We need a ball-shaped pet camera that rolls about the home, with a feather toy on a wand and a charging dock. We'd build it for a large pet-products manufacturer that sells it under its own name: 30,000 sets a year. They reopen the price every year, so aim for 22 euros a set in parts and assembly, and leave us room to shop around for what we buy in. The users are people at work with a bored cat or small dog. They watch on the phone, listen, talk, and tease the animal with the feather or a Class 1 laser dot.

Nobody is home to help it. If it gets knocked on its side it has to get up again. It runs on hard floors and short carpet, among pet hair, at 0.6 m/s or more on the hard floor, and it'll fall down a 200 mm stair now and then. Keep the ball within 110 mm (without the wand) and 420 g, so it's no danger to paws. The picture should be 1080p and at least 100 degrees wide. The wand carries toys up to 3 g, and owners must be able to change the toy. I'd like a status light that shows from either side.

Stay with a single 3.7 V lithium cell. Budget 1.4 W on average and give me 2 hours per charge, moving about a fifth of the time. It finds its own way to the dock, and has to charge even if it parks 4 mm off to either side. The dock takes 5 V from any USB-C adapter, fits a 110 x 110 mm patch of floor, stands no higher than 120 mm and mustn't get dragged along when the robot leaves.

---

**What an empty house asks of it**

I plan on 358 g for the robot, or 3.5 N. Short carpet may resist with about 5% of that, 0.18 N. The stair is the worst load: 3.5 N x 0.2 m = 0.7 J, and if tread, wheel, chassis and floor together give 4 mm like a spring, one wheel takes 2 x 0.7 J / 4 mm = 350 N at the peak. The 4 mm is an assumption to test. Getting up unaided and keeping the camera upright decide the layout.

**A body hung between two wheels**

A driven two-wheeler with a tail caster keeps its camera level, but lies helpless once it is on its back. A closed ball with the drive inside rights itself, but the camera would look through a turning shell and the wand would have nothing still to stand on. I therefore hang a narrow body between two domed wheels, with its weight below the axle. Equal wheel speeds roll it and opposite speeds turn it on the spot.

A pan and tilt head would add two motors and their linkage. The price aim rules that out, so camera and laser are aimed by moving the robot.

**How much weight the pendulum needs**

The wheels can only push as hard as the body resists being swung round. Carpet takes 0.18 N x 45 mm = 0.008 N m. The 17 g cell laid in the belly would give 0.006 N m at most, and the body would loop. Ten 3 mm steel plates weigh 139 g with their centre 31.6 mm below the axle: 0.139 x 9.81 x 0.0316 = 0.043 N m. The rest of the body nearly balances, so I count on 0.04.

On carpet the nose then rises about 12 degrees. The tail touches at about 39 degrees nose up, the chin at 15 nose down, where a PTFE pad glides on the floor. Before that, braking has 0.04 x sin 17° = 0.012 N m, or 0.26 N at the tread, and a stop from 0.6 m/s takes about a quarter of a metre. The controller must ramp the brake.

Stamped steel is the cheap way to this weight. Tungsten would be smaller but doesn't suit the price.

**Getting up from its side**

A square-edged tread would put a corner 52 mm from the ball's centre, outside everything around it, and the robot could tip over that corner and stay there. I crown the tread from 45 mm radius down to 42.9 at its outer edge, which brings the corner to 50.2 mm, and dome the caps. I estimate a righting arm of about 3 mm at its least, near 45 degrees of roll.

**Drive: low motors, wheels on their own axles**

N20 gearmotors are sold by many makers, which helps in price talks. One on the wheel's axis would carry the wheel on its 3 mm shaft. With the wheel 5 mm out, a stair fall gives 350 x 5 / 2.65 = 660 MPa there. So each wheel runs on two 4 x 8 x 3 ball bearings on a fixed steel axle, and the fall bypasses the gearbox.

Each motor is 29 mm long, and the side plates stand 44 mm apart. The two therefore lie side by side, one fore and one aft, 9.9 mm below the axle. A 15-tooth pinion drives a 50-tooth internal gear, module 0.8, at 14 mm centres.

- Speed: 520 rpm x 15/50 = 156 rpm, or 0.74 m/s unloaded on a 90 mm tread.
- Torque per wheel: 0.0067 N m x 3.33 x 0.9 = 0.02 N m running and 0.06 stalled. Carpet needs 0.004.

Two stalled motors could swing the body right over, so the controller must limit them. The pinion is PA6 and the gear acetal, because unlike plastics wear better together.

**Three shells round an open frame**

At 30,000 a year the robot's housings are injection-moulded ABS, with walls mostly about 2 mm thick and draft on the taller ribs and bosses. Two chassis halves, drawn along the wheel axis, carry motors, axles, cell, boards and ballast. The camera looks 15 degrees up and the microphone's socket lies along a draw 30 degrees down. One front shell would need a slide for one of them, so face and chin are separate shells, each drawn along its own fittings; the third shell is drawn straight back. Eight screws through the side plates hold all three, hidden under the wheels.

Both wheels use the same pieces, so each wheel tool makes 60,000 a year. The tread is TPE moulded over the ABS wheel. Axles are turned, and ballast and charging pads stamped.

**Camera, laser and feather**

The camera is a bought 1080p module with a 118 degree lens. Seen from the front of the lens, the lower edge of the recess in the bezel stands about 65 degrees off its axis, outside the 59 degree half field.

The laser is a bought Class 1 module, dipped 5 degrees. With the body resting 2 degrees nose up, its dot lands about 1.6 m ahead. When the robot drives on carpet the beam lifts above level, so the laser should run only while it stands or turns on the spot.

The wand is 0.7 mm stainless spring wire about 190 mm long. A 3 g toy hangs 102 mm to the side of its foot: 0.029 N x 102 mm / 0.034 mm³ = about 90 MPa. The toy hangs on a snap swivel, and the wand pushes into an elastomer socket.

**Parking badly and still charging**

The dock's two spring pins stand at axle height. The robot's pads are gold-plated brass, 10 mm wide and curved about the wheel axis from 5 degrees above to 17 below. A pin may be 5 mm off to either side, and the body may pitch down to its chin. Two infrared beams, parted by a black fin, guide it in.

A pair of magnets holds it with an estimated 1.9 N against 0.4 N from the pins. The dock must resist the remaining 1.5 N. It weighs about 280 g, or 2.75 N, of which two steel discs give 192 g, so its rubber feet need a friction coefficient of 0.55. Driving straight off, the pendulum lets the wheels pull with only 0.04 x sin 37° / 0.045 = 0.53 N before the tail touches. That can't part the magnets squarely, but as the body swings nose up, its magnet slides down past the dock's and the hold fades. Turning on the spot slides it off sideways. Tests must show which works better.

**Power and leads**

The cell is an 800 mAh pack: 1.4 W / 3.7 V = 0.38 A, or 2.1 hours. Its pocket leaves room to swell to 8.8 mm. No wire crosses a turning joint: light boards on the side plates shine through windows in the wheels onto translucent mirrored rings. Most leads end in keyed plugs, and the shells' leads are 50 mm or longer, so each is plugged while its shell stands off.

**Assembly and service**

1. Fit axle, motor, pinion and light board to each half, and the ballast to the right one.
2. Close the halves over the cell, slide in both boards, plug in the inner leads and set the wand's socket on its fork.
3. Plug in and screw on the back, chin and face.
4. Slide on the wheels, fit the axle screws and rings, and snap on the caps.
5. Push in the wand.

For service a cap pulls off with a suction cup, which opens the way to the axle screw, the wheel and then the shell screws.

**Check against the brief**

- Ball within 110 mm: met, 97 mm, and about 100 measured diagonally over the treads' edges.
- Robot within 420 g: met by estimate, 358 g.
- 0.6 m/s: met by calculation at the cell's nominal 3.7 V, 0.74 x (1 - 0.004 / 0.06) = 0.69 m/s even with carpet's drag; to be tested on a nearly empty cell.
- Short carpet: to be tested. The belly clears the floor by only 2 mm, so deeper pile will brush it. This stays open: larger treads must lift it, and the 110 mm leave room for them.
- Gets up by itself: to be tested, also with the wand in.
- 200 mm stair: to be tested, above all for dented bearings and bent axles. The inner bearing takes 350 x 13 / 9 = 510 N, over twice its static rating of some 0.2 kN, so it must be larger or the wheel softer.
- Pet hair: to be tested. The side plate's rim runs inside the wheel as a lip.
- Watch, listen and talk by phone: provided for by camera, microphone, speaker and Wi-Fi; range and sound to be tested.
- 1080p: met. 100 degrees wide: met on paper; even if the 118 is diagonal, about 103 remain, which the maker must confirm. Class 1 laser: bought as such; its 0.39 mW limit must be measured in the robot, also with a fault in the drive.
- 3 g toy, changeable: met, by the snap and 90 MPa in wire that yields near 1000. A cat can still bend the wire for good; the buyer must say if a spare wand goes in the set.
- Status light from either side: a lit ring on each; if tests find it dim by day, the lacquer must be thinner.
- Single 3.7 V cell: met. 1.4 W average: to be measured.
- 2 hours: met by calculation with a new cell, 2.1 at 1.4 W; a cell worn to 90% gives 1.9. To keep 2 hours even then takes 2 x 0.38 / 0.9 = 0.84 Ah or a lower draw. Unbroken play is estimated at 1.3 hours.
- Finds its own way to the dock: to be tested.
- Charging 4 mm off: met, 5 mm.
- USB-C, 5 V: met, by the inlet's CC resistors, with adapters that give 0.8 A.
- Dock size: met, 89 x 96 mm over the contact pins and 105 high, without the adapter's plug behind it. That has 14 mm left: it must be an angled one, or the buyer must allow it outside the patch.
- Dock stays put when the robot leaves: to be tested, on dusty floors too, together with the way the robot slides off the magnet.
- 22 euros: not costed; that must be done before tooling. Shared wheel tools, steel ballast, standard motors and bearings, and no pan and tilt head serve it.
- Room to shop around: given for motors and bearings; the camera needs a second source.

design.py (build123d, millimetres) builds the pieces and their assembly, and ends with product, the parts list, where each made piece names the folder of its shop programs. Its other words: bodies: what moves as one, the first standing still; joins: how the copies of a body hold; joints: a tree, each at 0 in the pose drawn; loose: taken away before the rest moves; couples: gears, screws, belts and cables; rolls: how it runs on the floor; cables: drawn only; order: each copy with the way it comes from, and how far; show: about six seconds of the product at work; slack: loose by nature, but captive; along: threaded on before the wire is fixed; in_place: wound, tied or threaded where it sits; yearly: how many are made in a year; spec: the ratings, loads, sizes and flows of such a product; drives: what moves each axis; tools: tool points with their payload. Part 1 of 3:

FILE: design.py
"""Ball-shaped pet camera robot with a feather wand, and its charging dock.

The body hangs as a pendulum between two domed wheels. Two chassis halves make an open frame, into which the boards slide;
three shells close it and are screwed to it under the wheels.
The wheel axis is x and the robot looks toward -y; its own left is +x. Body sizes are taken from the wheel axis.
"""
import functools
import math

from build123d import *


# Ball and shells
BALL_R = 48.5
TREAD_R = 45
WALL = 2
DRAFT, PIN_DRAFT = 0.6, 1  # on ribs and pockets; on bosses and core pins
ROOT_R = 0.8
SKIN_X = 18.8  # half width of the centre body
FLANK, FLANK_LEAN = 1.6, 0.4  # side wall of a shell, and its draft in mm
TONGUE_R = (37, 38.6)
SLIP = 0.3  # play of tongues, lugs and boards
LUG_R, LUG_W, LUG_TIP, LUG_PLAY = 36, 4.6, 2.6, 0.1  # a shell's screw lugs: their circle, width, length past the hole; play of lugs and tongues to a side plate
FACE_LUGS, CHIN_LUGS, REAR_LUGS = (15,), (-10,), (35, -48)  # degrees above each shell's draw
SEAM = 0.2
FACE_UP, CHIN_UP = 15, -30  # elevation of the camera's axis and of the chin's draw
BACK_SEAM_Y = 8  # crown and belly seams
FRONT_SEAM_Y, SMILE_Y, SMILE_R = -5.8, 1.6, 17  # the front seam and its dip, in the face's frame
BLEND = 1.4  # half width of the step from chin to drum
# elevation, radius at the middle, radius at the edge, half width of the raised middle, its roundness (1: as the ball)
CHIN_ROWS = [(20, 48.5, 44.7, 22, 1), (10, 48.5, 44.7, 21, 1), (0, 48.5, 44.4, 19.2, 1), (-10, 48.5, 43.9, 17.7, 1), (-20, 48.5, 43.4, 16.6, 1),
             (-30, 48.5, 43.1, 15.8, 0.9), (-40, 48.5, 43, 15.2, 0.7), (-45, 48.5, 43, 14.9, 0.6), (-50, 48.4, 43, 14.7, 0.5), (-55, 47.5, 43, 14.5, 0.5),
             (-60, 45.8, 43, 14.4, 0.5), (-65, 44.5, 43, 14.3, 0.5), (-70, 43.7, 43, 14.2, 0.5), (-75, 43.2, 43, 14.2, 0.5),
             *((up, 43, 43, 14.2, 1) for up in range(-80, -120, -10))]  # flat underneath, so that it clears the floor to 15 degrees nose down
SKID_Y, SKID_SIZE, SKID_T, SKID_SINK = -21, (12, 7), 0.5, 0.2  # glide pad under the chin
REAR_ROWS = [*((up, 48.5, 44.7, 22) for up in range(90, -20, -10)), (-20, 48.2, 44.5, 22), (-30, 47.3, 44.1, 22), (-40, 45.9, 43.6, 22),
             (-50, 44.5, 43.3, 22), (-60, 43.5, 43.1, 22), (-70, 43.1, 43, 22), (-80, 43, 43, 22), (-90, 43, 43, 22)]
STATIONS = (0, 4, 7.5, 10, 11.5, 12.7, 13.7, 14.7, 15.7, 16.7, 17.7, SKIN_X)

# Face: z runs out along the camera's axis, y up
BEZEL_D, BEZEL_Y, BEZEL_T = 29, 6, 1.5
FLOOR_R = 45.2  # inner face of the bezel's seat
LENS_Y, LENS_D = 11, 9
LENS_Z = 45  # the barrel's end: inside the bezel's rim, yet so far out that the rim stays out of the lens's field
LENS_STEPS = ((15, 44.4), (12, 43.8))
COLLAR_D, COLLAR_Z = 17.4, 42.4
CAMERA_Z, CAMERA_PITCH = 32, 23  # front of the sensor board and its hole spacing
LASER_UP, LASER_DIP, LASER_HOLE = 53.5, 5, 3
LASER_D, LASER_L, LASER_BACK, LASER_SEAT, LASER_LIP = 4, 10, 7, 25, 36.3
ANTENNA_UP, ANTENNA_SIZE = 83, (22, 8)
MIC_Y, MIC_HOLE = 4.8, 1.2
MIC_D, MIC_H, BOOT_D, BOOT_H, BOOT_Z = 4, 1.5, 6.4, 3, 42.4

# Back: z runs rearward, y up
CONTACT_X, CONTACT_W, CONTACT_T, CONTACT_R, CONTACT_ARC = 7, 10, 0.5, 47.8, (5, -17)  # charging pads, curved about the wheel axis
BLADE_W, BLADE_END, BLADE_NECK, BLADE_BEND = 2.8, 37.5, 0.6, 0.5  # a pad's 2.8 x 0.5 quick-connect blade (DIN 46244)
DETENT_D, DETENT_Z = 1.3, BLADE_END + 1.8  # the blade's hole, which the receptacle's sprung dimple drops into
TERMINAL, TERMINAL_Z = (3.8, 2.2, 11), 44.6
MAGNET_D, MAGNET_H, MAGNET_Z = 8, 3, 46
WINDOW_Y, WINDOW_SIZE, WINDOW_T, EYE_X, EYE_Y, EYE_D = 13.6, (31, 13.4), 1, 8.7, 15.1, 7
BUTTON_D, BUTTON_Y, BUTTON_Z, BUTTON_TAIL, BUTTON_PEG = 5.6, 11.7, 43, 8, 2  # on the switch's axis
BUTTON_PROUD = 0.3  # of the ball, so that neither dock nor floor works the switch
SPEAKER_D, SPEAKER_H, SPEAKER_Y, SPEAKER_SEAT = 20, 3.5, -18.5, 33
SPEAKER_ROWS, SPEAKER_PITCH = (5, 4, 5, 2), (3, 2.6)  # holes, under the charging pads

# Chassis
PLATE_X, PLATE_T = 22, 2  # inner face and thickness of a side plate
RIB, RIB_H, PLATE_R = 1.5, 2.5, 38.8
PILLARS = ((-30, -3), (20.5, 22.5))  # y, z
PILOT, CLEAR, BOSS_D = 1.6, 2.3, 4.4  # for 2 mm thread-forming screws
BOARD_T = 1
MOTION_Z, MOTION_Y, MOTION_TAIL = 10, (-14, 30), (12.5, 40.8)
VIDEO_Y, VIDEO_Z = -18.5, (-16, 24)
BOARD_X, EAR_X = PLATE_X - SLIP / 2, 17.8  # a board's two ears reach to the shell, which keeps it in its slots
LIGHT_R, LIGHT_SPAN, LIGHT_SCREWS, LIGHT_PLUG = (25.5, 35.5), 37, 30, (5, 30)
BATTERY, BATTERY_AT = (42, 8, 25), (22, -7.5)  # an 802540 cell with its protection board; y, z of its middle
BATTERY_ROOM, BATTERY_POCKET = (10.2, 26.2), 7  # the cell may swell to 8.8 between its foam pads
BALLAST_R, BALLAST_TOP, BALLAST_W, BALLAST_T, BALLAST_N = 40.5, -25, 50, 3, 10
BALLAST_SCREWS, BALLAST_PEG, BALLAST_TRIM = ((-12, -31), (12, -31)), (0, -32.5), -4  # swung forward against the cell's weight; the body rests 2 degrees nose up
PEG_D, PEG_GRIP, BALLAST_FREE = 6, 7, 2.2  # the stack is screwed to the right half and slides on the left half's peg, so it may be 1.5 off its height
SHELF_Z = (31, 33)  # carries the wand socket

# Drive; z is the distance from the mid-plane
MODULE, PINION_N, GEAR_N, SHIFT, BACKLASH = 0.8, 15, 50, 0.3, 0.25
MESH_R, MESH_AT = MODULE * (GEAR_N - PINION_N) / 2, -45
MOTOR_OFF = MESH_R * math.cos(math.radians(MESH_AT))
GEARBOX, CAN_L, ENCODER_L, MOTOR_Z = (12, 10, 9), 15, 5, 21  # N20 gearmotor
SHAFT_D, SHAFT_FLAT, SHAFT_L = 3, 2.5, 10
CLAMP_T, CLAMP_EAR, CLAMP_SIZE = 2, 9.5, (16.6, 13.2)
CLAMP_NOTCH = (13.6, 4)  # at both ends of the can's hole: the motor's lead passes as the clamp slips over the encoder
PINION_Z, PINION_W = 24.8, 6.2
GEAR_Z, GEAR_WEB, GEAR_R = 25.5, (31.5, 33.3), 23.4
HUB_D, HUB_L, GEAR_SCREW_R = 12, 12, 13
BEARING = (4, 8, 3)  # MR84ZZ
AXLE_D, AXLE_BOSS, AXLE_COLLAR, END_PLAY = 5, 7, (7.8, 0.8), 0.2
AXLE_WAIST = (AXLE_BOSS - PLATE_T) / 2  # the seat is drafted from both ends
AXLE_FOOT, FOOT_D = PLATE_X - AXLE_BOSS + 0.1, AXLE_D - 0.05  # a slip fit, 0.1 short of the boss's end
DEDENDUM, JOURNAL_D = 1.35, BEARING[0] - 0.02
AXLE_END = GEAR_Z + HUB_L + END_PLAY

# Wheel
TREAD_Z, TREAD_W, BLOCKS, BLOCK_PHASE = 20, 6, 50, 0
# The tread is crowned into the dome, so that the robot rolls back from lying on its side: radii at the crown's start, middle and outer edge
CROWN_Z, BLOCK_RADII, ROOT_RADII = 21.6, (TREAD_R, 44.2, 42.9), (43.8, 43.1, 42.2)
DOME = ((42.3, TREAD_Z + TREAD_W), (39.6, 30.6))  # the wheel's shoulder, and a point between that and the ring
RIM_R, SEAT_R, RIDGE, RIDGE_N = 39.7, 41.2, (0.4, 4), 20  # bore of the rim; seat of the tread, height and angle of its keys
RING_OUT, RING_IN, POLE_Z = (35, 34.9), (31, 38.3), 48.2
RING_PLAY, CAP_T = 0.2, 2.4
WEB_Z, DISH_Z, CAP_Z = (31.8, 33.6), (36, 37.8), 37.3
HOOK_R, HOOK_W, BARB = (27.5, 28.4), 6, 0.55

# Wand and lure
WIRE_D, WAND_X, WAND_FOOT, WAND_RISE = 0.7, 10.5, 36, 12
WAND_BENDS, WAND_TIP = ((36, 12), (138, 22), (310, 16)), 33.2  # radius, angle
WIRE_HEAD = (1.2, 0.6)  # upset on the tip once sleeve, clip and bead are on the wire; the bead is then crimped against it
BEAD_D, SLEEVE = 2.4, (1.4, 1.2)  # crimped on each side of the lure's clip
FERRULE_D, FERRULE_L, SOCKET_D, SOCKET_TOP = 2, 12, 6, 47
SOCKET_HOLE = SOCKET_D - 0.4  # squeezes the socket, so that the wand keeps its heading
CLIP_WIRE, CLIP_L, CLIP_LEAN, CLIP_BACK = 0.5, 15, 11, 3.8
EYELET_L = 9  # its shank is bound into the feathers
TUFT_AT, TUFT_SIZE, PLUMES = (-6, 0, -11), (17, 11, 17), 26

# Dock: its front is -y; height, y of the middle, half width, half length
DOCK_AT, DOCK_TURN = (72.5, 118), -35
DOCK_FOOT, DOCK_TOP = (8, 0, 44.5, 47.5), (98.5, -23.5, 21.8, 21.6)
PAD_T, BASE_Z, DECK_Z, TOP_SLANT = 1, (0.5, 3), 58.5, 17
TOP_RECESS, TOP_DEPTH = 17, 2
SLIT_X, SLIT_Z, SLIT_SIZE = 7.5, 73.5, (4.2, 9)
DOCK_PILLARS, PILLAR_JOINT = ((-18, -22), (18, -22), (0, 9)), 30
WEIGHT_D, WEIGHT_T, WEIGHT_N, WEIGHT_Y, WEIGHT_Z = 74, 3, 2, -4, 7  # keeps the dock in place when the robot pulls off its magnet
WEIGHT_SCREWS, WEIGHT_LEAD = ((-16, -2), (16, -2)), (0, 24)
BEACON_Y, BEACON_SIZE, BEACON_Z = -8, (30, 26), 60.5
BEAM_X, BEAM_Z = 2.8, 64  # the two emitters, level with the robot's receivers
FIN_T, FIN_H, FIN_END, FIN_POST = 1.4, 14, -41.2, 3.2
BAFFLE_T, BAFFLE_X, BAFFLE_BACK, BAFFLE_SCREWS = 1.5, 12, -14, ((-14.5, -30), (14.5, -30))
DOCK_HOOK_Y, DOCK_HOOK_T, DOCK_CATCH, DOCK_BARB = (-26, -1), 1.2, 48, 0.7
BARB_ROOM = 0.25  # between a square barb and its ledge, so that it clicks in at every tolerance
POGO_D, POGO_Y, POGO_FLANGE, POGO_CUP = 2.5, -40.4, (3.6, 0.6), (1.4, 3.6)  # y: the face that the flange bears on
INLET_Y, INLET_Z, INLET_EAR = 47.3, 3.2, (9, 38.3)
PAD_Y, PAD_SIZE = (-35, 26), (40, 12)

UP = (Align.CENTER, Align.CENTER, Align.MIN)
DOWN = (Align.CENTER, Align.CENTER, Align.MAX)
FAR = 70


def polar(r, degrees):
    return r * math.cos(math.radians(degrees)), r * math.sin(math.radians(degrees))


def lean(height, draft=DRAFT):
    return height * math.tan(math.radians(draft))


def outline(points, plane=Plane.XZ):
    """A closed sketch through points; a pair of points is an arc through the first to the second."""
    with BuildSketch(plane) as sketch:
        with BuildLine():
            here = points[0]
            for point in (*points[1:], points[0]):
                if isinstance(point[0], tuple):
                    ThreePointArc(here, *point)
                    here = point[1]
                elif point != here:
                    Line(here, point)
                    here = point
        make_face()
    return sketch.sketch


def sector(radii, middle, half, plane=Plane.XY):
    """A ring's sector, half degrees to each side of middle."""
    inner, outer = radii
    return outline([polar(inner, middle - half), polar(outer, middle - half), (polar(outer, middle), polar(outer, middle + half)),
                    polar(inner, middle + half), (polar(inner, middle), polar(inner, middle - half))], plane)


def pad(at, size, z=0, radius=0):
    """A rectangle at height z."""
    with BuildSketch(Plane.XY.offset(z)) as sketch:
        with Locations(at):
            RectangleRounded(*size, radius) if radius else Rectangle(*size)
    return sketch.sketch


def block(at, size, root, tip, radius=0, mode=Mode.ADD):
    """A drafted rib, or the steel for a pocket, from height root to height tip; size holds at the root."""
    loft([pad(at, size, root, radius), pad(at, [v - 2 * lean(abs(tip - root)) for v in size], tip, radius)], ruled=True, mode=mode)


def post(d, height, mode=Mode.ADD):
    """A drafted boss or core pin that rises from the current location and is d across at its tip."""
    Cone(d / 2 + lean(height, PIN_DRAFT), d / 2, height, align=UP, mode=mode)


def pillar(d, height):
    """A post that bears load, with a rounded root."""
    root = d / 2 + lean(height, PIN_DRAFT)
    with BuildPart(mode=Mode.PRIVATE) as body:
        with BuildSketch(Plane.XZ) as profile:
            Polygon((0, -0.5), (root + 1, -0.5), (root + 1, 0), (root, 0), (d / 2, height), (0, height), align=None)
            fillet(profile.vertices().sort_by_distance((root, 0))[0], ROOT_R)
        revolve(axis=Axis.Z)
    add(body.part)


def stub(d, height, mode=Mode.ADD):
    """A drafted boss or core pin with its tip at the current location, pointing down."""
    Cone(d / 2, d / 2 + lean(height, PIN_DRAFT), height, align=UP, mode=mode)


def pilot(depth, d=PILOT, up=True):
    """A cored hole for a thread-forming screw, from the current location upward, d across at half its depth; up: the end that its pin leaves by."""
    flare = lean(depth / 2, PIN_DRAFT) * (1 if up else -1)
    Cone(d / 2 - flare, d / 2 + flare, depth, align=UP, mode=Mode.SUBTRACT)


def drill(d, height):
    Cylinder(d / 2, height, align=UP, mode=Mode.SUBTRACT)


def ball(radius):
    """A sphere about the wheel axis, with its seam behind the shell."""
    with BuildPart() as sphere:
        Sphere(radius, rotation=(0, 90, 0))
    return sphere.part


# Frames
AXIS = Pos(0, 0, TREAD_R)
FACE = AXIS * Rot(90 - FACE_UP, 0, 0)
CHIN = AXIS * Rot(90 - CHIN_UP, 0, 0)
REAR = AXIS * Rot(0, 0, 180) * Rot(90, 0, 0)
SIDES = (AXIS, AXIS * Rot(0, 0, 180))  # left, right
PLATES = [side * Plane((PLATE_X, 0, 0), x_dir=(0, -1, 0), z_dir=(-1, 0, 0)).location for side in SIDES]
HUBS = [side * Rot(0, 90, 0) for side in SIDES]
WHEELS = [hub * Rot(0, 0, MESH_AT) for hub in HUBS]
MOTORS = [hub * Pos(MOTOR_OFF, -MOTOR_OFF, 0) for hub in HUBS]
LIGHTS = [plate * Pos(0, 0, -PLATE_T) * Rot(0, 180, 0) for plate in PLATES]
MOTION = AXIS * Pos(0, 0, MOTION_Z)
VIDEO = AXIS * Pos(0, VIDEO_Y, 0) * Rot(90, 0, 0)
BALLAST = AXIS * Rot(BALLAST_TRIM, 0, 0) * Plane.YZ.location
LASER = Rot(FACE_UP - LASER_UP, 0, 0) * Pos(0, 0, BALL_R) * Rot(LASER_UP + LASER_DIP, 0, 0)  # on the face; z is the beam
WAND = AXIS * Pos(WAND_X, BACK_SEAM_Y, WAND_FOOT)
DOCK = Pos(*DOCK_AT) * Rot(0, 0, DOCK_TURN)
BEACON = DOCK * Pos(0, BEACON_Y, BEACON_Z) * Rot(90, 0, 0)
FLIP = Rot(180, 0, 0)
SHELLS = ((FACE, FACE_LUGS), (CHIN, CHIN_LUGS), (REAR, REAR_LUGS))


# ---------------------------------------------------------------- shells

def skin_radius(x, crown, drum, keel, roundness=1):
    edge = math.sqrt(BALL_R**2 - SKIN_X**2)
    dome = max((math.sqrt(BALL_R**2 - x**2) - edge) / (BALL_R - edge), 0) ** roundness
    t = min(max((keel + BLEND - abs(x)) / (2 * BLEND), 0), 1)
    return drum + (crown - drum) * dome * t * t * (3 - 2 * t)


def skin_line(row, inset, half):
    """Points (x, radius) across the body, inset under its skin."""
    xs = [x * half / SKIN_X for x in (*(-x for x in STATIONS[:0:-1]), *STATIONS)]
    return [(x, skin_radius(x, row[1], row[2], row[3] - 0.4 * inset, *row[4:]) - inset) for x in xs]


def radial(degrees):
    """The plane through the wheel axis, so many degrees up from z; its y is the radius."""
    z, y = polar(1, degrees)
    return Plane((0, 0, 0), x_dir=(1, 0, 0), z_dir=(0, -z, y))


def mirrored(points):
    return [(-x, r) for x, r in points[::-1]]


TONGUE_X, LUG_X = PLATE_X - LUG_PLAY, SKIN_X + FLANK_LEAN - FLANK + 0.1
TONGUE = [(SKIN_X + FLANK_LEAN, TONGUE_R[1]), (TONGUE_X, TONGUE_R[1]), (TONGUE_X, TONGUE_R[0]), (SKIN_X + FLANK_LEAN - FLANK, TONGUE_R[0])]


def shell_section(row, draw):
    """Skin, side walls and tongues at one elevation."""
    outer, inner = skin_line(row, 0, SKIN_X), skin_line(row, WALL, SKIN_X - FLANK)
    with BuildSketch(radial(row[0] - draw)) as section:
        with BuildLine():
            for line in (outer, inner):
                add(Edge.make_spline([Vector(p) for p in line], parameters=[x for x, _ in line]))
            side = [outer[-1], *TONGUE, inner[-1]]
            Polyline(*side)
            Polyline(*mirrored(side))
        make_face()
    return section.sketch


@functools.cache
def behind_face():
    """All that lies behind the crown seam, in the face's frame."""
    with BuildPart() as behind:
        with Locations(FACE.inverse() * AXIS * Pos(0, BACK_SEAM_Y - SEAM / 2 + FAR, 0)):
            Box(2 * FAR, 2 * FAR, 4 * FAR)
    return behind.part


def smile(grow, plane):
    """All that lies above the front seam."""
    with BuildSketch(plane) as above:
        with Locations((0, FRONT_SEAM_Y - grow)):
            Rectangle(2 * FAR, 2 * FAR, align=(Align.CENTER, Align.MIN))
        with Locations((0, SMILE_Y)):
            Circle(SMILE_R + grow)
    return above.sketch


def wand_way(frame):
    """Where the wand's socket passes the crown."""
    return frame.inverse() * AXIS * Pos(WAND_X, BACK_SEAM_Y, SHELF_Z[1])


def drum(radius, half=FAR):
    """A cylinder about the wheel axis, with its seam behind the shell."""
    with BuildPart() as cylinder:
        Cylinder(radius, 2 * half, rotation=(0, 90, 0))
    return cylinder.part


def lug_spots(angles):
    """y and z of the screws, in their shell's frame."""
    return [polar(LUG_R, angle)[::-1] for angle in angles]


def screw_lugs(angles):
    """Under both tongues. Each enters a gap in the side plate's rib, and takes a screw through the plate."""
    with BuildPart(mode=Mode.PRIVATE) as lugs:
        for y, z in lug_spots(angles):
            for side in (-1, 1):
                block((side * (LUG_X + 3), y), (6, LUG_W + 0.2), z + 8, z - LUG_TIP, 0.6)
        add(drum(TONGUE_R[1] - 0.2, TONGUE_X), mode=Mode.INTERSECT)
    add(lugs.part)
    with Locations(*[Pos(side * (LUG_X - 0.5), y, z) * Rot(0, side * 90, 0) for y, z in lug_spots(angles) for side in (-1, 1)]):
        drill(PILOT, 6)


@functools.cache
def make_face_panel():
    edge, inner_x = math.sqrt(BALL_R**2 - SKIN_X**2), SKIN_X - FLANK
    inner = math.sqrt((BALL_R - WALL) ** 2 - inner_x**2)
    with BuildPart() as fittings:  # behind the skin
        with Locations((0, BEZEL_Y, 40)):
            Cylinder(BEZEL_D / 2 + 1.5, 10, align=UP)
        add(ball(FLOOR_R), mode=Mode.SUBTRACT)
        with Locations(*[(side * CAMERA_PITCH / 2, LENS_Y, CAMERA_Z) for side in (-1, 1)]):
            stub(BOSS_D - 0.2, 15)
        with BuildSketch(Plane.XY.offset(LASER_SEAT)):
            with Locations((0, LASER.position.Y + 9.5)):
                RectangleRounded(LASER_D + 3.6, 16, 1)
        extrude(amount=18, taper=-1.5)
        add(ball(BALL_R - 1), mode=Mode.INTERSECT)
    with BuildPart() as panel:
        revolve(outline([(-SKIN_X, edge), ((0, BALL_R), (SKIN_X, edge)), *TONGUE, (inner_x, inner), ((0, BALL_R - WALL), (-inner_x, inner)),
                         *mirrored(TONGUE)], radial(110)), Axis.X, 160)
        extrude(smile(-SEAM / 2, Plane.XY.offset(-20)), amount=FAR + 20, mode=Mode.INTERSECT)
        add(behind_face(), mode=Mode.SUBTRACT)
        add(fittings.part)
        add(bezel_room(), mode=Mode.SUBTRACT)
        with Locations(*[(side * CAMERA_PITCH / 2, LENS_Y, CAMERA_Z) for side in (-1, 1)]):
            pilot(6.5, up=False)
        add(laser_room(), mode=Mode.SUBTRACT)
        with Locations(wand_way(FACE)):
            drill(SOCKET_HOLE, 20)
        screw_lugs(FACE_LUGS)
    return panel.part


@functools.cache
def bezel_room():
    with BuildPart() as room:
        with Locations((0, BEZEL_Y, 40)):
            Cylinder(BEZEL_D / 2 + 0.1, 12, align=UP)
        add(ball(BALL_R - BEZEL_T), mode=Mode.SUBTRACT)
        with Locations((0, LENS_Y, 39)):
            Cylinder(COLLAR_D / 2 + 0.1, 13, align=UP)
    return room.part


@functools.cache
def laser_room():
    """A trough that aims the laser and is open along the draw, and the beam's way out."""
    r, y = LASER_D / 2 + 0.08, LASER.position.Y
    with BuildPart() as room:
        extrude(outline([(r, 0), ((0, r), (-r, 0)), (-r - 0.3, -6), (r + 0.3, -6)], Plane(LASER).offset(-LASER_BACK)), amount=-LASER_L - 1)
        for z, d, up in ((30, 5.6, 1.3), (LASER_LIP, LASER_HOLE, 0)):
            with BuildSketch(Plane.XY.offset(z)):
                with Locations((0, y + up)):
                    Circle(d / 2)
        loft()
        with Locations((0, y, LASER_LIP)):
            Cylinder(LASER_HOLE / 2, 6, align=UP)
    return room.part


@functools.cache
def chin_ends():
    """All that lies beyond the chin's two seams."""
    with BuildPart() as ends:
        extrude(smile(SEAM / 2, Plane(CHIN.inverse() * FACE).offset(-FAR)), amount=3 * FAR)
        with Locations(CHIN.inverse() * AXIS * Pos(0, BACK_SEAM_Y - SEAM / 2 + FAR, 0)):
            Box(2 * FAR, 2 * FAR, 4 * FAR)
    return ends.part


def skid_layer(grow, top):
    """The glide pad's outline, from the floor of its recess to top above the skin."""
    with BuildPart() as layer:
        extrude(pad((0, SKID_Y), [v + 2 * grow for v in SKID_SIZE], 30, 2), amount=25)
        add(shell_core(CHIN_ROWS, CHIN_UP, -top), mode=Mode.INTERSECT)
        add(shell_core(CHIN_ROWS, CHIN_UP, SKID_SINK), mode=Mode.SUBTRACT)
    return layer.part


@functools.cache
def make_chin_skid():
    return skid_layer(0, SKID_T - SKID_SINK)


@functools.cache
def make_chin_shell():
    with BuildPart() as chin:
        loft([shell_section(row, CHIN_UP) for row in CHIN_ROWS])
        add(chin_ends(), mode=Mode.SUBTRACT)
        with Locations((0, MIC_Y, BOOT_Z)):  # microphone socket
            stub(BOOT_D + 2.4, BOOT_H + 1.4)
            drill(BOOT_D - 0.2, BOOT_H)
            drill(MIC_HOLE, 8)
        add(skid_layer(0.15, 1), mode=Mode.SUBTRACT)
        screw_lugs(CHIN_LUGS)
    return chin.part


def speaker_holes():
    across, down = SPEAKER_PITCH
    return [((k - (count - 1) / 2) * across, SPEAKER_Y + (0.5 - row) * down) for row, count in enumerate(SPEAKER_ROWS) for k in range(count)]


# A charging pad from the side, as (y, z) in the rear shell's frame: the arc runs on in a short neck, then bends into the blade.
CONTACT_Y = [CONTACT_R * math.sin(math.radians(angle)) for angle in CONTACT_ARC]
BEND_AT = Vector(polar(CONTACT_R - CONTACT_T - BLADE_BEND, CONTACT_ARC[0])[::-1]) + Vector(polar(BLADE_NECK, -CONTACT_ARC[0]))
BLADE_Y = BEND_AT.X + BLADE_BEND + CONTACT_T / 2


def contact_area(at, width, grow):
    """A prism along the rear shell's draw that covers the pads' height."""
    return extrude(pad((at, sum(CONTACT_Y) / 2), (width + 2 * grow, CONTACT_Y[0] - CONTACT_Y[1] + 2 * grow), 38, 0.3 + grow), amount=14)


@functools.cache
def window_room():
    with BuildPart() as room:
        with BuildSketch(Plane.XY.offset(38)):
            with Locations((0, WINDOW_Y)):
                SlotOverall(WINDOW_SIZE[0] + 0.2, WINDOW_SIZE[1] + 0.2)
        extrude(amount=14)
        add(ball(BALL_R - WINDOW_T), mode=Mode.SUBTRACT)
    return room.part


@functools.cache
def make_rear_shell():
    both = 2 * CONTACT_X + CONTACT_W
    with BuildPart() as land:  # the charging pads lie flush in it
        contact_area(0, both, 1.3)
        add(drum(CONTACT_R), mode=Mode.INTERSECT)
        add(drum(CONTACT_R - CONTACT_T - 1.7), mode=Mode.SUBTRACT)
    with BuildPart() as recesses:
        for side in (-1, 1):
            contact_area(side * CONTACT_X, CONTACT_W, 0.15)
            extrude(pad((side * CONTACT_X, BLADE_Y - 0.6), (BLADE_W + SLIP, 2), 38), amount=14)
        add(drum(CONTACT_R - CONTACT_T), mode=Mode.SUBTRACT)
    with BuildPart() as fittings:
        with Locations((0, 0, MAGNET_Z - MAGNET_H - 1)):
            stub(MAGNET_D + 2.6, 7)
        with Locations((0, BUTTON_Y, BUTTON_Z)):
            stub(BUTTON_D + 2.4, 6)
        with Locations((0, BUTTON_Y + BUTTON_TAIL, BUTTON_Z - 4.6)):
            stub(BUTTON_PEG, 8)
        add(ball(BALL_R - 1.3), mode=Mode.INTERSECT)
    with BuildPart() as ring:
        with Locations((0, SPEAKER_Y, SPEAKER_SEAT - 4)):
            stub(SPEAKER_D + 3.1, 22)
            post(SPEAKER_D + 0.2, 4, Mode.SUBTRACT)
            post(SPEAKER_D - 3, 22, Mode.SUBTRACT)
        add(shell_core(REAR_ROWS[6:16], 0, 1), mode=Mode.INTERSECT)
    with BuildPart() as shell:
        loft([shell_section(row, 0) for row in REAR_ROWS])
        split(bisect_by=Plane.XY.offset(BACK_SEAM_Y + SEAM / 2))
        add(land.part)
        add(fittings.part)
        add(ring.part)
        add(window_room(), mode=Mode.SUBTRACT)
        add(recesses.part, mode=Mode.SUBTRACT)
        with Locations((0, 0, MAGNET_Z - 7)):
            post(MAGNET_D + 0.2, 7, Mode.SUBTRACT)
        with Locations(*[(side * CONTACT_X, BLADE_Y - 0.25, 40) for side in (-1, 1)]):
            Box(BLADE_W + SLIP, 1.3, 10, align=UP, mode=Mode.SUBTRACT)
        with Locations((0, BUTTON_Y, 40)):
            drill(BUTTON_D + 0.3, 10)
        with Locations((-EYE_X, EYE_Y, 38), (EYE_X, EYE_Y, 38)):
            drill(EYE_D, 12)
        with Locations(*[(x, y, SPEAKER_SEAT) for x, y in speaker_holes()]):
            drill(1.5, 18)
        with Locations(wand_way(REAR)):
            drill(SOCKET_HOLE, 20)
        screw_lugs(REAR_LUGS)
    return shell.part


def shell_core(rows, draw, inset):
    """The solid under a shell, up to inset below its skin."""
    sections = []
    for row in rows:
        line = skin_line(row, inset, SKIN_X - FLANK / 2)
        with BuildSketch(radial(row[0] - draw)) as section:
            with BuildLine():
                add(Edge.make_spline([Vector(p) for p in line], parameters=[x for x, _ in line]))
                foot = SKIN_X + FLANK_LEAN - FLANK / 2
                Polyline(line[-1], (foot, TONGUE_R[0] + 0.4), (foot, 20), (-foot, 20), (-foot, TONGUE_R[0] + 0.4), line[0])
            make_face()
        sections.append(section.sketch)
    with BuildPart() as core:
        loft(sections)
    return core.part


@functools.cache
def make_bezel():
    with BuildPart() as bezel:
        with Locations((0, BEZEL_Y, 40)):
            Cylinder(BEZEL_D / 2, 10, align=UP)
        add(ball(BALL_R - BEZEL_T), mode=Mode.SUBTRACT)
        with Locations((0, LENS_Y, COLLAR_Z)):  # the collar locates and clocks it
            stub(COLLAR_D - 0.1, 7)
        add(ball(BALL_R), mode=Mode.INTERSECT)
        for d, z in ((LENS_D + 0.6, COLLAR_Z), *LENS_STEPS[::-1]):
            with Locations((0, LENS_Y, z)):
                stub(d - 0.2 * (z > COLLAR_Z), 7, Mode.SUBTRACT)
    return bezel.part


@functools.cache
def make_sensor_window():  # passes infrared
    with BuildPart() as window:
        with BuildSketch(Plane.XY.offset(38)):
            with Locations((0, WINDOW_Y)):
                SlotOverall(*WINDOW_SIZE)
            with Locations((0, BUTTON_Y)):
                Circle(BUTTON_D / 2 + 0.15, mode=Mode.SUBTRACT)
        extrude(amount=14)
        add(ball(BALL_R + 0.1), mode=Mode.INTERSECT)
        add(ball(BALL_R - WINDOW_T), mode=Mode.SUBTRACT)
    return window.part


@functools.cache
def make_power_button():  # z = 0 is the face of its flange
    """Its face follows the ball. Its tail is pushed over a peg in the shell, which holds and clocks it."""
    with BuildPart() as button:
        post(BUTTON_D - 0.1, 5.6)
        with Locations((0, -BUTTON_Y, -BUTTON_Z)):
            add(ball(BALL_R + BUTTON_PROUD), mode=Mode.INTERSECT)
        fillet(button.faces().filter_by(GeomType.SPHERE).edges(), 0.4)
        Cylinder(BUTTON_D / 2 + 1.2, 1, align=DOWN)
        eye = BUTTON_PEG / 2 + 1
        extrude(outline([(3, -0.4), (4.4, -0.4), (BUTTON_TAIL - eye + 0.4, -2.2), (BUTTON_TAIL - eye + 0.4, -3), (4.2, -1), (3, -1)], Plane.YZ), amount=1.1, both=True)
        with Locations((0, BUTTON_TAIL, -4.2)):
            Cylinder(eye, 2, align=UP)
            drill(BUTTON_PEG - 0.2, 2)
        with Locations((0, 0, -1)):  # stands 0.15 off the switch, which travels 0.2
            Cylinder(1.6, 0.7, align=DOWN)
    return button.part


@functools.cache
def make_microphone_boot():
    with BuildPart() as boot:
        Cylinder(BOOT_D / 2, BOOT_H, align=UP)
        drill(MIC_D - 0.2, MIC_H + 0.3)
        drill(1.5, BOOT_H)
    return boot.part


@functools.cache
def make_charging_pad():
    """The dock's pins meet it 5 mm to either side, and at any pitch down to the chin."""
    top, foot = CONTACT_ARC

    def face(depth):
        """Foot, middle and top of the arc, then start, middle and end of the bend, and the blade's end."""
        arc = [polar(CONTACT_R - depth, angle)[::-1] for angle in (foot, (foot + top) / 2, top)]
        bend = [tuple(BEND_AT + Vector(polar(BLADE_BEND + CONTACT_T - depth, angle)))[:2] for angle in (90 - top, 45 - top / 2, 0)]
        return [*arc, *bend, (bend[-1][0], BLADE_END)]

    o, i = face(0), face(CONTACT_T)
    with BuildPart() as contact:
        extrude(outline([o[0], (o[1], o[2]), i[2], (i[1], i[0])], Plane.YZ), amount=CONTACT_W / 2, both=True)
        extrude(outline([o[2], o[3], (o[4], o[5]), o[6], i[6], i[5], (i[4], i[3]), i[2]], Plane.YZ), amount=BLADE_W / 2, both=True)
        with Locations((0, BLADE_Y, DETENT_Z)):
            Cylinder(DETENT_D / 2, 2 * CONTACT_T, rotation=(90, 0, 0), mode=Mode.SUBTRACT)
    return contact.part


def foam_ring(outer, inner, thickness):
    with BuildPart() as ring:
        with BuildSketch():
            Circle(outer / 2)
            Circle(inner / 2, mode=Mode.SUBTRACT)
        extrude(amount=thickness)
    return ring.part


LENS_FOAM, SPEAKER_FOAM, BATTERY_FOAM = (15.5, LENS_D, 1.5), (SPEAKER_D, SPEAKER_D - 6.5, 1.5), (22, 7, 1.5)  # free sizes, each squeezed by a third


def make_lens_gasket():
    return foam_ring(*LENS_FOAM)


def make_speaker_gasket():
    return foam_ring(*SPEAKER_FOAM)


def make_battery_pad():
    with BuildPart() as foam:
        extrude(pad((0, 0), BATTERY_FOAM[:2], radius=1), amount=BATTERY_FOAM[2])
    return foam.part


# ---------------------------------------------------------------- chassis
# A half's own frame: z = 0 on the plate's inner face, z inward, y up; fore is the sign that turns the robot's y into its x.

BALLAST_GAP = PLATE_X - BALLAST_N * BALLAST_T / 2
MOTION_EAR, VIDEO_EAR = (math.sqrt(TONGUE_R[0] ** 2 - off**2) - SLIP / 2 for off in (MOTION_Z + BOARD_T, VIDEO_Y - BOARD_T))
PEG_WEB = 12  # the pegs are cored from both ends up to here
CRADLE_H = PLATE_X - MOTOR_Z + GEARBOX[2]
CLAMP_SCREWS = [(MOTOR_OFF, -MOTOR_OFF + side * CLAMP_EAR) for side in (-1, 1)]
LIGHT_HOLES = [polar(sum(LIGHT_R) / 2, 90 + side * LIGHT_SCREWS) for side in (-1, 1)]


def ballast_spots(fore):
    """The two screws, then the peg."""
    cos, sin = polar(1, BALLAST_TRIM)
    return [(fore * (y * cos - z * sin), y * sin + z * cos) for y, z in (*BALLAST_SCREWS, BALLAST_PEG)]


def peg_heights(left):
    """Of the ballast peg's shoulder and of its tip."""
    return (BALLAST_GAP - BALLAST_FREE, BALLAST_GAP + PEG_GRIP) if left else (BALLAST_GAP, 2 * PLATE_X - BALLAST_GAP - PEG_GRIP - 1)


def shell_screws(fore):
    """Where the shells' screws pass a side plate; x of each place runs along its shell's draw."""
    places = []
    for frame, angles in SHELLS:
        draw = Plane(frame).z_dir
        for y, z in lug_spots(angles):
            at = (AXIS.inverse() * frame * Pos(0, y, z)).position
            places.append(Pos(fore * at.Y, at.Z) * Rot(0, 0, math.degrees(math.atan2(draw.Z, fore * draw.Y))))
    return places


def board_slots(fore):
    """The closed end of each slot; x runs toward its mouth, at the back for the motion board and at the top for the video board."""
    return [Pos(fore * (MOTION_Y[0] - SLIP / 2), MOTION_Z + BOARD_T / 2) * Rot(0, 0, 90 - 90 * fore),
            Pos(fore * (VIDEO_Y - BOARD_T / 2), VIDEO_Z[0] - SLIP / 2) * Rot(0, 0, 90)]


def screw_pillar(height, takes_head):
    """A hollow pillar. Two meet at a spigot: the screw's head lies in one, and its thread bites in the other."""
    pillar(6.8, height)
    with Locations((0, 0, -PLATE_T)):
        post(4.2, height + PLATE_T - (3.6 if takes_head else 6), Mode.SUBTRACT)
    with Locations((0, 0, height)):
        if takes_head:
            Cylinder(BOSS_D / 2 + 0.06, 1.6, align=DOWN, mode=Mode.SUBTRACT)
            Cylinder(CLEAR / 2, 8, mode=Mode.SUBTRACT)
        else:
            Cylinder(BOSS_D / 2, 1.2, align=UP)
            with Locations((0, 0, 1.2)):
                Cone(BOSS_D / 2, BOSS_D / 2 - 0.3, 0.3, align=UP)
            with Locations((0, 0, -6)):
                pilot(7.5)


def chassis_half(fore):
    left = fore < 0
    seat, slot = TONGUE_R[0] - SLIP / 2, (BOARD_T + SLIP) / 2
    with BuildPart() as half:
        # plate, with the rib that the shells' tongues rest on; its rim runs inside the wheel as a lip against hair
        revolve(outline([(0, -PLATE_T), (PLATE_R - 0.6, -PLATE_T), (PLATE_R, -1.4), (PLATE_R, -0.6), (PLATE_R - 0.6, 0), (seat, 0), (seat, RIB_H - 0.5),
                         (seat - 0.3, RIB_H), (seat - 1.4, RIB_H), (seat - 1.4, 0), (0, 0)]), Axis.Z)
        with Locations(*shell_screws(fore)):
            with Locations((-LUG_TIP - 0.6, 0)):
                Box(12, LUG_W + 0.2 + SLIP, RIB_H, align=(Align.MIN, Align.CENTER, Align.MIN), mode=Mode.SUBTRACT)
            with Locations((0, 0, -PLATE_T)):
                drill(CLEAR, PLATE_T)
        # axle boss and motor cradle
        post(AXLE_D + 4, AXLE_BOSS)
        motor, pocket = (MOTOR_OFF, -MOTOR_OFF), (GEARBOX[1] + SLIP, GEARBOX[0] + SLIP)
        block(motor, [v + 2 * RIB + 0.2 for v in pocket], 0, CRADLE_H, 1.5)
        with Locations(*CLAMP_SCREWS):
            post(BOSS_D, CRADLE_H)
        # board slots, each with a funnel at its mouth
        with BuildSketch():
            with Locations(*[end * Pos(FAR / 2 - RIB, 0) for end in board_slots(fore)]):
                RectangleRounded(FAR, 2 * (slot + RIB), 1.5)
            Circle(seat - 0.7, mode=Mode.INTERSECT)
        extrude(amount=RIB_H)
        for end, mouth in zip(board_slots(fore), (MOTION_EAR - MOTION_Y[0], VIDEO_EAR - VIDEO_Z[0])):
            edge = [(0, slot), (mouth - 2.5, slot), (mouth + 2.5, slot + 1.2)]
            extrude(outline([*[(x, -y) for x, y in edge], *edge[::-1]], Plane(end)), amount=RIB_H, mode=Mode.SUBTRACT)
        # battery pocket with its lead-in; on the left it is open at the top, where the lead leaves the cell
        cell = (fore * BATTERY_AT[0], BATTERY_AT[1])
        block(cell, [v + 2 * RIB + 0.2 for v in BATTERY_ROOM], 0, BATTERY_POCKET, 1.8)
        block(cell, BATTERY_ROOM, BATTERY_POCKET, 0, mode=Mode.SUBTRACT)
        loft([pad(cell, [v + grow for v in BATTERY_ROOM], z) for grow, z in ((-0.2, BATTERY_POCKET - 1.6), (1.2, BATTERY_POCKET), (1.3, CRADLE_H))], ruled=True, mode=Mode.SUBTRACT)
        if left:
            block((cell[0] + fore, cell[1] + BATTERY_ROOM[1] / 2 + 0.5), (7, 3.4), BATTERY_POCKET, 0, mode=Mode.SUBTRACT)
        block(motor, pocket, CRADLE_H, CRADLE_H - GEARBOX[2], mode=Mode.SUBTRACT)
        extrude(pad(motor, [v + 0.8 for v in pocket], CRADLE_H), amount=-0.45, taper=45, mode=Mode.SUBTRACT)
        with Locations((*motor, -PLATE_T)):
            drill(4.1, 4)
        with Locations(*[(*at, CRADLE_H - 7.5) for at in CLAMP_SCREWS]):
            pilot(7.5)
        bore, mouth = AXLE_D / 2, AXLE_D / 2 + lean(AXLE_BOSS - AXLE_WAIST)
        revolve(outline([(0, -PLATE_T), (mouth + 0.3, -PLATE_T), (mouth, 0.3 - PLATE_T), (bore, AXLE_WAIST), (mouth, AXLE_BOSS), (0, AXLE_BOSS)]), Axis.Z, mode=Mode.SUBTRACT)
        # light board
        with Locations(*LIGHT_HOLES):
            post(BOSS_D, 4.5)
            with Locations((0, 0, -PLATE_T)):
                pilot(4.5 + PLATE_T)
        extrude(pad((LIGHT_PLUG[0], LIGHT_PLUG[1]), (6, 5.6), -PLATE_T, 0.8), amount=PLATE_T, mode=Mode.SUBTRACT)
        # pillars, and the hollow peg that carries the ballast
        with Locations(*[(fore * y, z) for y, z in PILLARS]):
            screw_pillar(PLATE_X, left)
        *screws, peg = ballast_spots(fore)
        shoulder, tip = peg_heights(left)
        with Locations(peg):
            post(PEG_D + 1.4, shoulder)
            with Locations((0, 0, shoulder)):
                Cone(PEG_D / 2, PEG_D / 2 - lean(tip - shoulder), tip - shoulder - 1, align=UP)
            with Locations((0, 0, tip - 1)):
                Cone(PEG_D / 2 - lean(tip - shoulder), PEG_D / 2 - 0.9, 1, align=UP)
            with Locations((0, 0, -PLATE_T)):
                post(3.2, PEG_WEB + PLATE_T - 0.8, Mode.SUBTRACT)
            with Locations((0, 0, PEG_WEB + 0.8)):
                stub(2.8, tip, Mode.SUBTRACT)
        if left:  # fork for the wand socket, on two gussets that take the push when the wand goes in
            reach = PLATE_X - WAND_X
            block((fore * BACK_SEAM_Y, sum(SHELF_Z) / 2), (11, SHELF_Z[1] - SHELF_Z[0] + 0.2), 0, reach + 4)
            for x in (fore * BACK_SEAM_Y + side * 4.6 for side in (-1, 1)):
                loft([pad((x, SHELF_Z[0] - 2.5), (1.6, 7)), pad((x, SHELF_Z[0] + 0.3), (1.2, 1.4), reach + 3.5)], ruled=True)
            with BuildSketch(Plane.XZ.offset(-SHELF_Z[0] + 1)):
                with Locations((fore * BACK_SEAM_Y, reach + 5)):
                    SlotCenterToCenter(10, SOCKET_D - 1, rotation=90)
            extrude(amount=-4, mode=Mode.SUBTRACT)
        else:
            with Locations(*screws):
                post(5.6, BALLAST_GAP)
                with Locations((0, 0, -PLATE_T)):
                    pilot(BALLAST_GAP + PLATE_T, 2)
    return half.part


@functools.cache
def make_left_chassis():
    return chassis_half(-1)


@functools.cache
def make_right_chassis():
    return chassis_half(1)


def can_section(grow):
    with BuildSketch() as section:
        Circle(GEARBOX[0] / 2 + grow)
        Rectangle(GEARBOX[0] + 2, GEARBOX[1] + 2 * grow, mode=Mode.INTERSECT)
    return section.sketch


@functools.cache
def make_motor_clamp():  # slips over the can and bears on the gearbox's corners
    with BuildPart() as clamp:
        with BuildSketch() as plate:
            RectangleRounded(*CLAMP_SIZE, 2)
            SlotCenterToCenter(2 * CLAMP_EAR, 5.6)
            add(can_section(0.1), mode=Mode.SUBTRACT)
            RectangleRounded(*CLAMP_NOTCH, 0.5, mode=Mode.SUBTRACT)
            with Locations((-CLAMP_EAR, 0), (CLAMP_EAR, 0)):
                Circle(CLEAR / 2, mode=Mode.SUBTRACT)
        extrude(amount=CLAMP_T)
    return clamp.part


BALLAST_HOLE, BALLAST_CORNER = 3, 2


@functools.cache
def make_ballast_plate():
    with BuildPart() as plate:
        with BuildSketch() as blank:
            Circle(BALLAST_R)
            with Locations((0, BALLAST_TOP)):
                Rectangle(BALLAST_W, BALLAST_R, align=(Align.CENTER, Align.MAX), mode=Mode.INTERSECT)
            fillet([v for v in blank.vertices() if abs(v.X) > 1], BALLAST_CORNER)
            with Locations(*BALLAST_SCREWS):
                Circle(BALLAST_HOLE / 2, mode=Mode.SUBTRACT)
            with Locations(BALLAST_PEG):
                Circle((PEG_D + SLIP) / 2, mode=Mode.SUBTRACT)
        extrude(amount=BALLAST_T)
    return plate.part


# ---------------------------------------------------------------- drive and wheels

def toothed(teeth, root, tip, thicker):
    """Involute teeth at 20 degrees, one of them on x; thicker is added to a tooth on the pitch circle."""
    pitch_r, angle = MODULE * teeth / 2, math.radians(20)
    base = pitch_r * math.cos(angle)

    def half(r):
        roll = math.acos(min(base / r, 1))
        return math.degrees((math.pi * MODULE / 2 + thicker) / (2 * pitch_r) + math.tan(angle) - angle - math.tan(roll) + roll)

    start = max(root, base)
    middle, points = (start + tip) / 2, []
    for at in (360 * k / teeth for k in range(teeth)):
        points += [polar(root, at - half(root)), polar(start, at - half(start)), (polar(middle, at - half(middle)), polar(tip, at - half(tip))),
                   polar(tip, at + half(tip)), (polar(middle, at + half(middle)), polar(start, at + half(start))), polar(root, at + half(root))]
    return outline(points, Plane.XY)


SHIFTED = 2 * SHIFT * MODULE * math.tan(math.radians(20))


def d_section(grow):
    with BuildSketch() as section:
        Circle(SHAFT_D / 2 + grow)
        with Locations((SHAFT_FLAT - SHAFT_D / 2 + grow, 0)):
            Rectangle(2, SHAFT_D + 1, align=(Align.MIN, Align.CENTER), mode=Mode.SUBTRACT)
    return section.sketch


@functools.cache
def make_pinion():  # pressed on the 3 mm D-shaft of an N20 gearmotor
    pitch_r = MODULE * PINION_N / 2
    with BuildPart() as pinion:
        extrude(toothed(PINION_N, pitch_r - MODULE * (DEDENDUM - SHIFT), pitch_r + MODULE * (1 + SHIFT), SHIFTED - BACKLASH / 2), amount=PINION_W)
        extrude(d_section(-0.03), amount=PINION_W, mode=Mode.SUBTRACT)
        Cone(SHAFT_D / 2 + 0.3, SHAFT_FLAT - SHAFT_D / 2 - 0.1, 0.7, align=UP, mode=Mode.SUBTRACT)
        for face, floor in ((0, 2), (PINION_W, PINION_W - 2)):
            revolve(outline([(2.8, face), (4.1, face), (4, floor), (2.9, floor)]), Axis.Z, mode=Mode.SUBTRACT)
    return pinion.part


GEAR_SCREWS = [polar(GEAR_SCREW_R, 120 * k + 90) for k in range(3)]
GEAR_DOWEL = polar(GEAR_SCREW_R, -90)


@functools.cache
def make_ring_gear():
    pitch_r, seat, top = MODULE * GEAR_N / 2, BEARING[1] / 2 - 0.03, GEAR_Z + HUB_L
    low, high = GEAR_WEB
    with BuildPart() as gear:
        revolve(outline([(pitch_r - 2, GEAR_Z), (GEAR_R, GEAR_Z), (GEAR_R - 0.1, high - 0.6), (GEAR_R - 0.7, high), (pitch_r - 2, high)]), Axis.Z)
        gaps = toothed(GEAR_N, pitch_r - MODULE * (1 - SHIFT), pitch_r + MODULE * (DEDENDUM + SHIFT), SHIFTED + BACKLASH / 2)
        extrude(gaps.moved(Pos(0, 0, GEAR_Z)), amount=low - GEAR_Z, mode=Mode.SUBTRACT)
        # web and hub, with a seat for an MR84 bearing at each end
        revolve(outline([(seat + 0.3, GEAR_Z), (HUB_D / 2 - 0.08, GEAR_Z), (HUB_D / 2, low), (pitch_r - 1, low), (pitch_r - 1, high), (HUB_D / 2, high),
                         (HUB_D / 2 - 0.04, top - 0.4), (HUB_D / 2 - 0.4, top), (seat + 0.3, top), (seat, top - 0.3), (seat, top - BEARING[2]),
                         (3.55, top - BEARING[2]), (3.5, (low + high) / 2), (3.55, GEAR_Z + BEARING[2]), (seat, GEAR_Z + BEARING[2]), (seat, GEAR_Z + 0.3)]), Axis.Z)
        with Locations(*[(*at, high) for at in GEAR_SCREWS]):
            post(BOSS_D + 0.2, DISH_Z[0] - high)
            Cylinder(PILOT / 2, 6, mode=Mode.SUBTRACT)
        with Locations((*GEAR_DOWEL, high)):
            post(1.9, DISH_Z[1] - high - 0.3)
    return gear.part


AXLE_THREAD, FOOT_THREAD = 5.5, 5.5


@functools.cache
def make_stub_axle():
    """An M3 screw in its foot draws the collar against the side plate; journal for two MR84 bearings, M2 in its end."""
    journal, foot, collar, seat = JOURNAL_D / 2, FOOT_D / 2, AXLE_COLLAR[0] / 2, PLATE_X + PLATE_T
    with BuildPart() as axle:
        revolve(outline([(0, AXLE_FOOT + FOOT_THREAD + 2.25), (1.25, AXLE_FOOT + FOOT_THREAD + 1.5), (1.25, AXLE_FOOT + FOOT_THREAD), (1.5, AXLE_FOOT + FOOT_THREAD),
                         (1.5, AXLE_FOOT), (foot - 0.3, AXLE_FOOT), (foot, AXLE_FOOT + 0.3), (foot, seat), (collar, seat), (collar, seat + AXLE_COLLAR[1]),
                         (AXLE_D / 2, seat + AXLE_COLLAR[1]), (AXLE_D / 2, GEAR_Z), (journal, GEAR_Z),
                         (journal, AXLE_END - 0.3), (journal - 0.3, AXLE_END), (1, AXLE_END), (1, AXLE_END - AXLE_THREAD),
                         (0.8, AXLE_END - AXLE_THREAD), (0.8, AXLE_END - AXLE_THREAD - 1.5), (0, AXLE_END - AXLE_THREAD - 2)]), Axis.Z)
    return axle.part


SEAT = [(SEAT_R - lean(TREAD_W), TREAD_Z), (SEAT_R, TREAD_Z + TREAD_W)]


def tread_keys(mode):
    height, angle = RIDGE
    with BuildPart(mode=Mode.PRIVATE) as key:
        revolve(outline([*[(r - 0.5, z) for r, z in SEAT], *[(r + height, z) for r, z in SEAT[::-1]]]), Axis.Z, angle)
    with PolarLocations(0, RIDGE_N):
        add(key.part, mode=mode)

@functools.cache
def make_wheel_body():
    shoulder, crest = DOME
    (low, high), (dish_low, dish_high), bore = WEB_Z, DISH_Z, HUB_D / 2 + 0.1
    with BuildPart() as wheel:
        revolve(outline([(RIM_R + 0.1, TREAD_Z), *SEAT, shoulder,
                         (crest, (RING_OUT[0] + 0.6, RING_OUT[1] - 0.4)), (RING_OUT[0] + RING_PLAY, RING_OUT[1] - 0.4), (RING_OUT[0] + RING_PLAY, high),
                         (26, high), (25.9, 35), (19.4, dish_high), (bore, dish_high), (bore, dish_low + 0.4), (bore + 0.4, dish_low), (19, dish_low),
                         (24.2, 33.8), (24.3, low), (35.6, low), ((38.3, 29), (RIM_R, shoulder[1] + 0.4))]), Axis.Z)
        tread_keys(Mode.ADD)
        with Locations((0, 0, low)):  # slots for the cap's hooks
            with PolarLocations(HOOK_R[1] - 0.9, 4):
                Box(2, HOOK_W + 0.3, high - low, align=UP, mode=Mode.SUBTRACT)
        for k in range(4):  # light reaches the ring through these
            extrude(sector((27.5, 32.5), 45 + 90 * k, 29, Plane.XY.offset(low)), amount=high - low, mode=Mode.SUBTRACT)
        with Locations(*[(*at, dish_low) for at in GEAR_SCREWS]):
            drill(CLEAR, 3)
        with Locations((*GEAR_DOWEL, dish_low)):
            drill(2.2, 3)
    return wheel.part


def tread_band(radii):
    """From the wheel's seat out to a crown of those radii."""
    edge = TREAD_Z + TREAD_W
    with BuildPart() as band:
        revolve(outline([SEAT[0], (radii[0], TREAD_Z), (radii[0], CROWN_Z), ((radii[1], (CROWN_Z + edge) / 2), (radii[2], edge)), SEAT[1]]), Axis.Z)
    return band.part


@functools.cache
def make_tread():
    """Moulded over the wheel's keyed seat and against its shoulder."""
    middle, pitch = TREAD_Z + TREAD_W / 2, 360 / BLOCKS
    with BuildPart() as tread:
        for row, z in enumerate((TREAD_Z, middle)):
            with BuildSketch(Plane.XY.offset(z)):
                with PolarLocations(0, BLOCKS, BLOCK_PHASE + row * pitch / 2):
                    add(sector((ROOT_RADII[2] - 0.3, TREAD_R + 1), 0, 0.24 * pitch))
            extrude(amount=TREAD_W / 2)
        add(tread_band(BLOCK_RADII), mode=Mode.INTERSECT)
        add(tread_band(ROOT_RADII))
        tread_keys(Mode.SUBTRACT)
    return tread.part


@functools.cache
def make_silver_ring():
    (r_out, z_out), (r_in, z_in), foot = RING_OUT, RING_IN, WEB_Z[1]
    with BuildPart() as ring:
        revolve(outline([(r_out - 1.5, foot), (r_out, foot), (r_out, z_out), ((33.1, 36.8), (r_in + 0.4, z_in - 0.3)), (r_in + RING_PLAY, z_in - 0.3), (r_in + RING_PLAY, CAP_Z),
                         (r_in - 1.6, CAP_Z), (r_in - 1.6, CAP_Z - 1.2), (r_in, CAP_Z - 1.2)]), Axis.Z)
    return ring.part


def dome_arc(r, z, pole):
    """From (r, z) to the pole."""
    radius = (r * r + (pole - z) ** 2) / (2 * (pole - z))
    return (r / 2, pole - radius + math.sqrt(radius**2 - r * r / 4)), (0, pole)


def hook(inner, outer, root, edge, barb=BARB, ramp=BARB):
    """Side view of a snap hook that hangs from root and catches under edge, with a 30 degree lead-in. A barb with a ramp lets go at a firm pull; a square one stays."""
    catch = edge + (0.05 if ramp else -BARB_ROOM)
    crest = catch - ramp
    tip = crest - 0.2 - (barb + 0.25) * math.sqrt(3)
    return [(inner, root), (inner + lean(root - tip, PIN_DRAFT), tip), (outer - 0.25, tip), (outer + barb, crest - 0.2), (outer + barb, crest), (outer, catch), (outer, root)]


@functools.cache
def make_wheel_cap():
    """It covers the axle screw, and comes off with a suction cup at about 40 N."""
    with BuildPart() as cap:
        revolve(outline([(0, POLE_Z - CAP_T), (dome_arc(HOOK_R[1] - 0.2, CAP_Z, POLE_Z - CAP_T)[0], (HOOK_R[1] - 0.2, CAP_Z)), (RING_IN[0], CAP_Z), RING_IN,
                         dome_arc(*RING_IN, POLE_Z)]), Axis.Z)
        for k in range(4):
            extrude(outline(hook(*HOOK_R, CAP_Z + 1.5, WEB_Z[0]), Plane.XZ.rotated((0, 0, 90 * k))), amount=HOOK_W / 2, both=True)
    return cap.part


# ---------------------------------------------------------------- boards

def make_motion_board():
    (front, back), (tail_x, tail_y) = MOTION_Y, MOTION_TAIL
    with BuildPart() as board:
        with BuildSketch() as shape:
            side = [(11, front + 5.5), (11, front), (BOARD_X, front), (BOARD_X, MOTION_EAR), (EAR_X, MOTION_EAR), (EAR_X, back), (tail_x, back), (tail_x, tail_y)]
            Polygon(*side, *mirrored(side), align=None)
            fillet(shape.vertices(), 1)
        extrude(amount=BOARD_T)
    return board.part


def make_video_board():
    foot, top = VIDEO_Z
    with BuildPart() as board:
        with BuildSketch() as shape:
            side = [(BOARD_X, foot), (BOARD_X, VIDEO_EAR), (EAR_X, VIDEO_EAR), (EAR_X, top)]
            Polygon(*side, *mirrored(side), align=None)
            fillet(shape.vertices(), 1)
        extrude(amount=BOARD_T)
    return board.part


def make_light_board():
    with BuildPart() as board:
        extrude(sector(LIGHT_R, 90, LIGHT_SPAN), amount=BOARD_T)
        with Locations(*LIGHT_HOLES):
            drill(2.2, BOARD_T)
    return board.part


def make_dock_board():
    with BuildPart() as board:
        extrude(pad((0, BEACON_SIZE[1] / 2), BEACON_SIZE, radius=1), amount=BOARD_T)
    return board.part


# Sockets on the boards: x, y, and the turn of a mouth that opens toward -y. Those in a board's middle are top-entry; the others open over its edge.
MOTION_SOCKETS = {"left motor": (-5.5, -4.5, 0), "right motor": (5.5, -4.5, 0), "link": (-14, 3.5, 0), "left light": (15.5, -4.5, 0), "right light": (-15.5, 11.5, 0),
                  "charge": (-15.5, 25.8, 180), "battery": (13.4, 24, 180)}
SWITCH_AT, RECEIVERS = (0, 39, 180), [(side * EYE_X, 36.6, 180) for side in (-1, 1)]
VIDEO_SOCKETS = {"link": (-11.7, 20.4, 180), "camera": (0, 18.8, 180), "laser": (9.2, 20.4, 180), "speaker": (15.7, 20.4, 180), "microphone": (-5, -12.4, 0),
                 "antenna": (-16.3, 9, 0)}
DOCK_SOCKETS = {"inlet": (-9, 7, 0), "contacts": (9, 7, 0)}


def socket_on(board, spot):
    return board * Pos(spot[0], spot[1], BOARD_T) * Rot(0, 0, spot[2])


# ---------------------------------------------------------------- wand and lure

def wand_path():
    """The wire from its foot: straights (length) and bends (radius, angle), all to one side."""
    return [WAND_RISE, *WAND_BENDS, WAND_TIP]


def along_wand(steps):
    """The place after those steps, z along the wire."""
    place = Location()
    for step in steps:
        place *= Pos(-step[0], 0, 0) * Rot(0, -step[1], 0) * Pos(step[0], 0, 0) if isinstance(step, tuple) else Pos(0, 0, step)
    return place


def wand_wire(steps):
    with BuildPart() as wire:
        with BuildLine() as path:
            for k, step in enumerate(steps):
                start, end = along_wand(steps[:k]).position, along_wand(steps[:k + 1]).position
                if isinstance(step, tuple):
                    ThreePointArc(start, along_wand([*steps[:k], (step[0], step[1] / 2)]).position, end)
                else:
                    Line(start, end)
        with BuildSketch():
            Circle(WIRE_D / 2)
        sweep(path=path.line)
    return wire.part


@functools.cache
def make_wand():
    with BuildPart() as wand:
        add(wand_wire(wand_path()))
        with Locations(along_wand(wand_path())):
            Cylinder(WIRE_HEAD[0] / 2, WIRE_HEAD[1], align=DOWN)
    return wand.part


TIP = WAND * along_wand(wand_path())
HANG = Pos((TIP * Pos(0, 0, -CLIP_BACK)).position) * Rot(0, CLIP_LEAN, 0)  # middle of the wire that the clip hangs on
LURE = Pos((HANG * Pos(0, 0, -CLIP_L)).position)


def make_wand_ferrule():
    with BuildPart() as ferrule:
        Cylinder(FERRULE_D / 2, FERRULE_L, align=UP)
        drill(WIRE_D, FERRULE_L)
    return ferrule.part


@functools.cache
def make_wand_socket():  # z from the wheel axis
    neck, belly, foot, bore = SOCKET_D / 2, SOCKET_D / 2 + 1, SOCKET_D / 2 - 0.5, FERRULE_D / 2 - 0.1
    with BuildPart() as socket:
        revolve(outline([(0, SHELF_Z[0] - 1), (foot - 0.4, SHELF_Z[0] - 1), (foot, SHELF_Z[0] - 0.4), (foot, SHELF_Z[1]), (belly, SHELF_Z[1]), (belly - 0.15, 43.6),
                         (neck, 43.6), (neck - 0.05, SOCKET_TOP - 0.5), (neck - 0.5, SOCKET_TOP), (bore + 0.4, SOCKET_TOP), (bore, SOCKET_TOP - 0.6),
                         (bore, WAND_FOOT), (0, WAND_FOOT)]), Axis.Z)
    return socket.part


def make_tip_bead():
    with BuildPart() as bead:
        Sphere(BEAD_D / 2)
        Cylinder(WIRE_D / 2, BEAD_D, mode=Mode.SUBTRACT)
    return bead.part
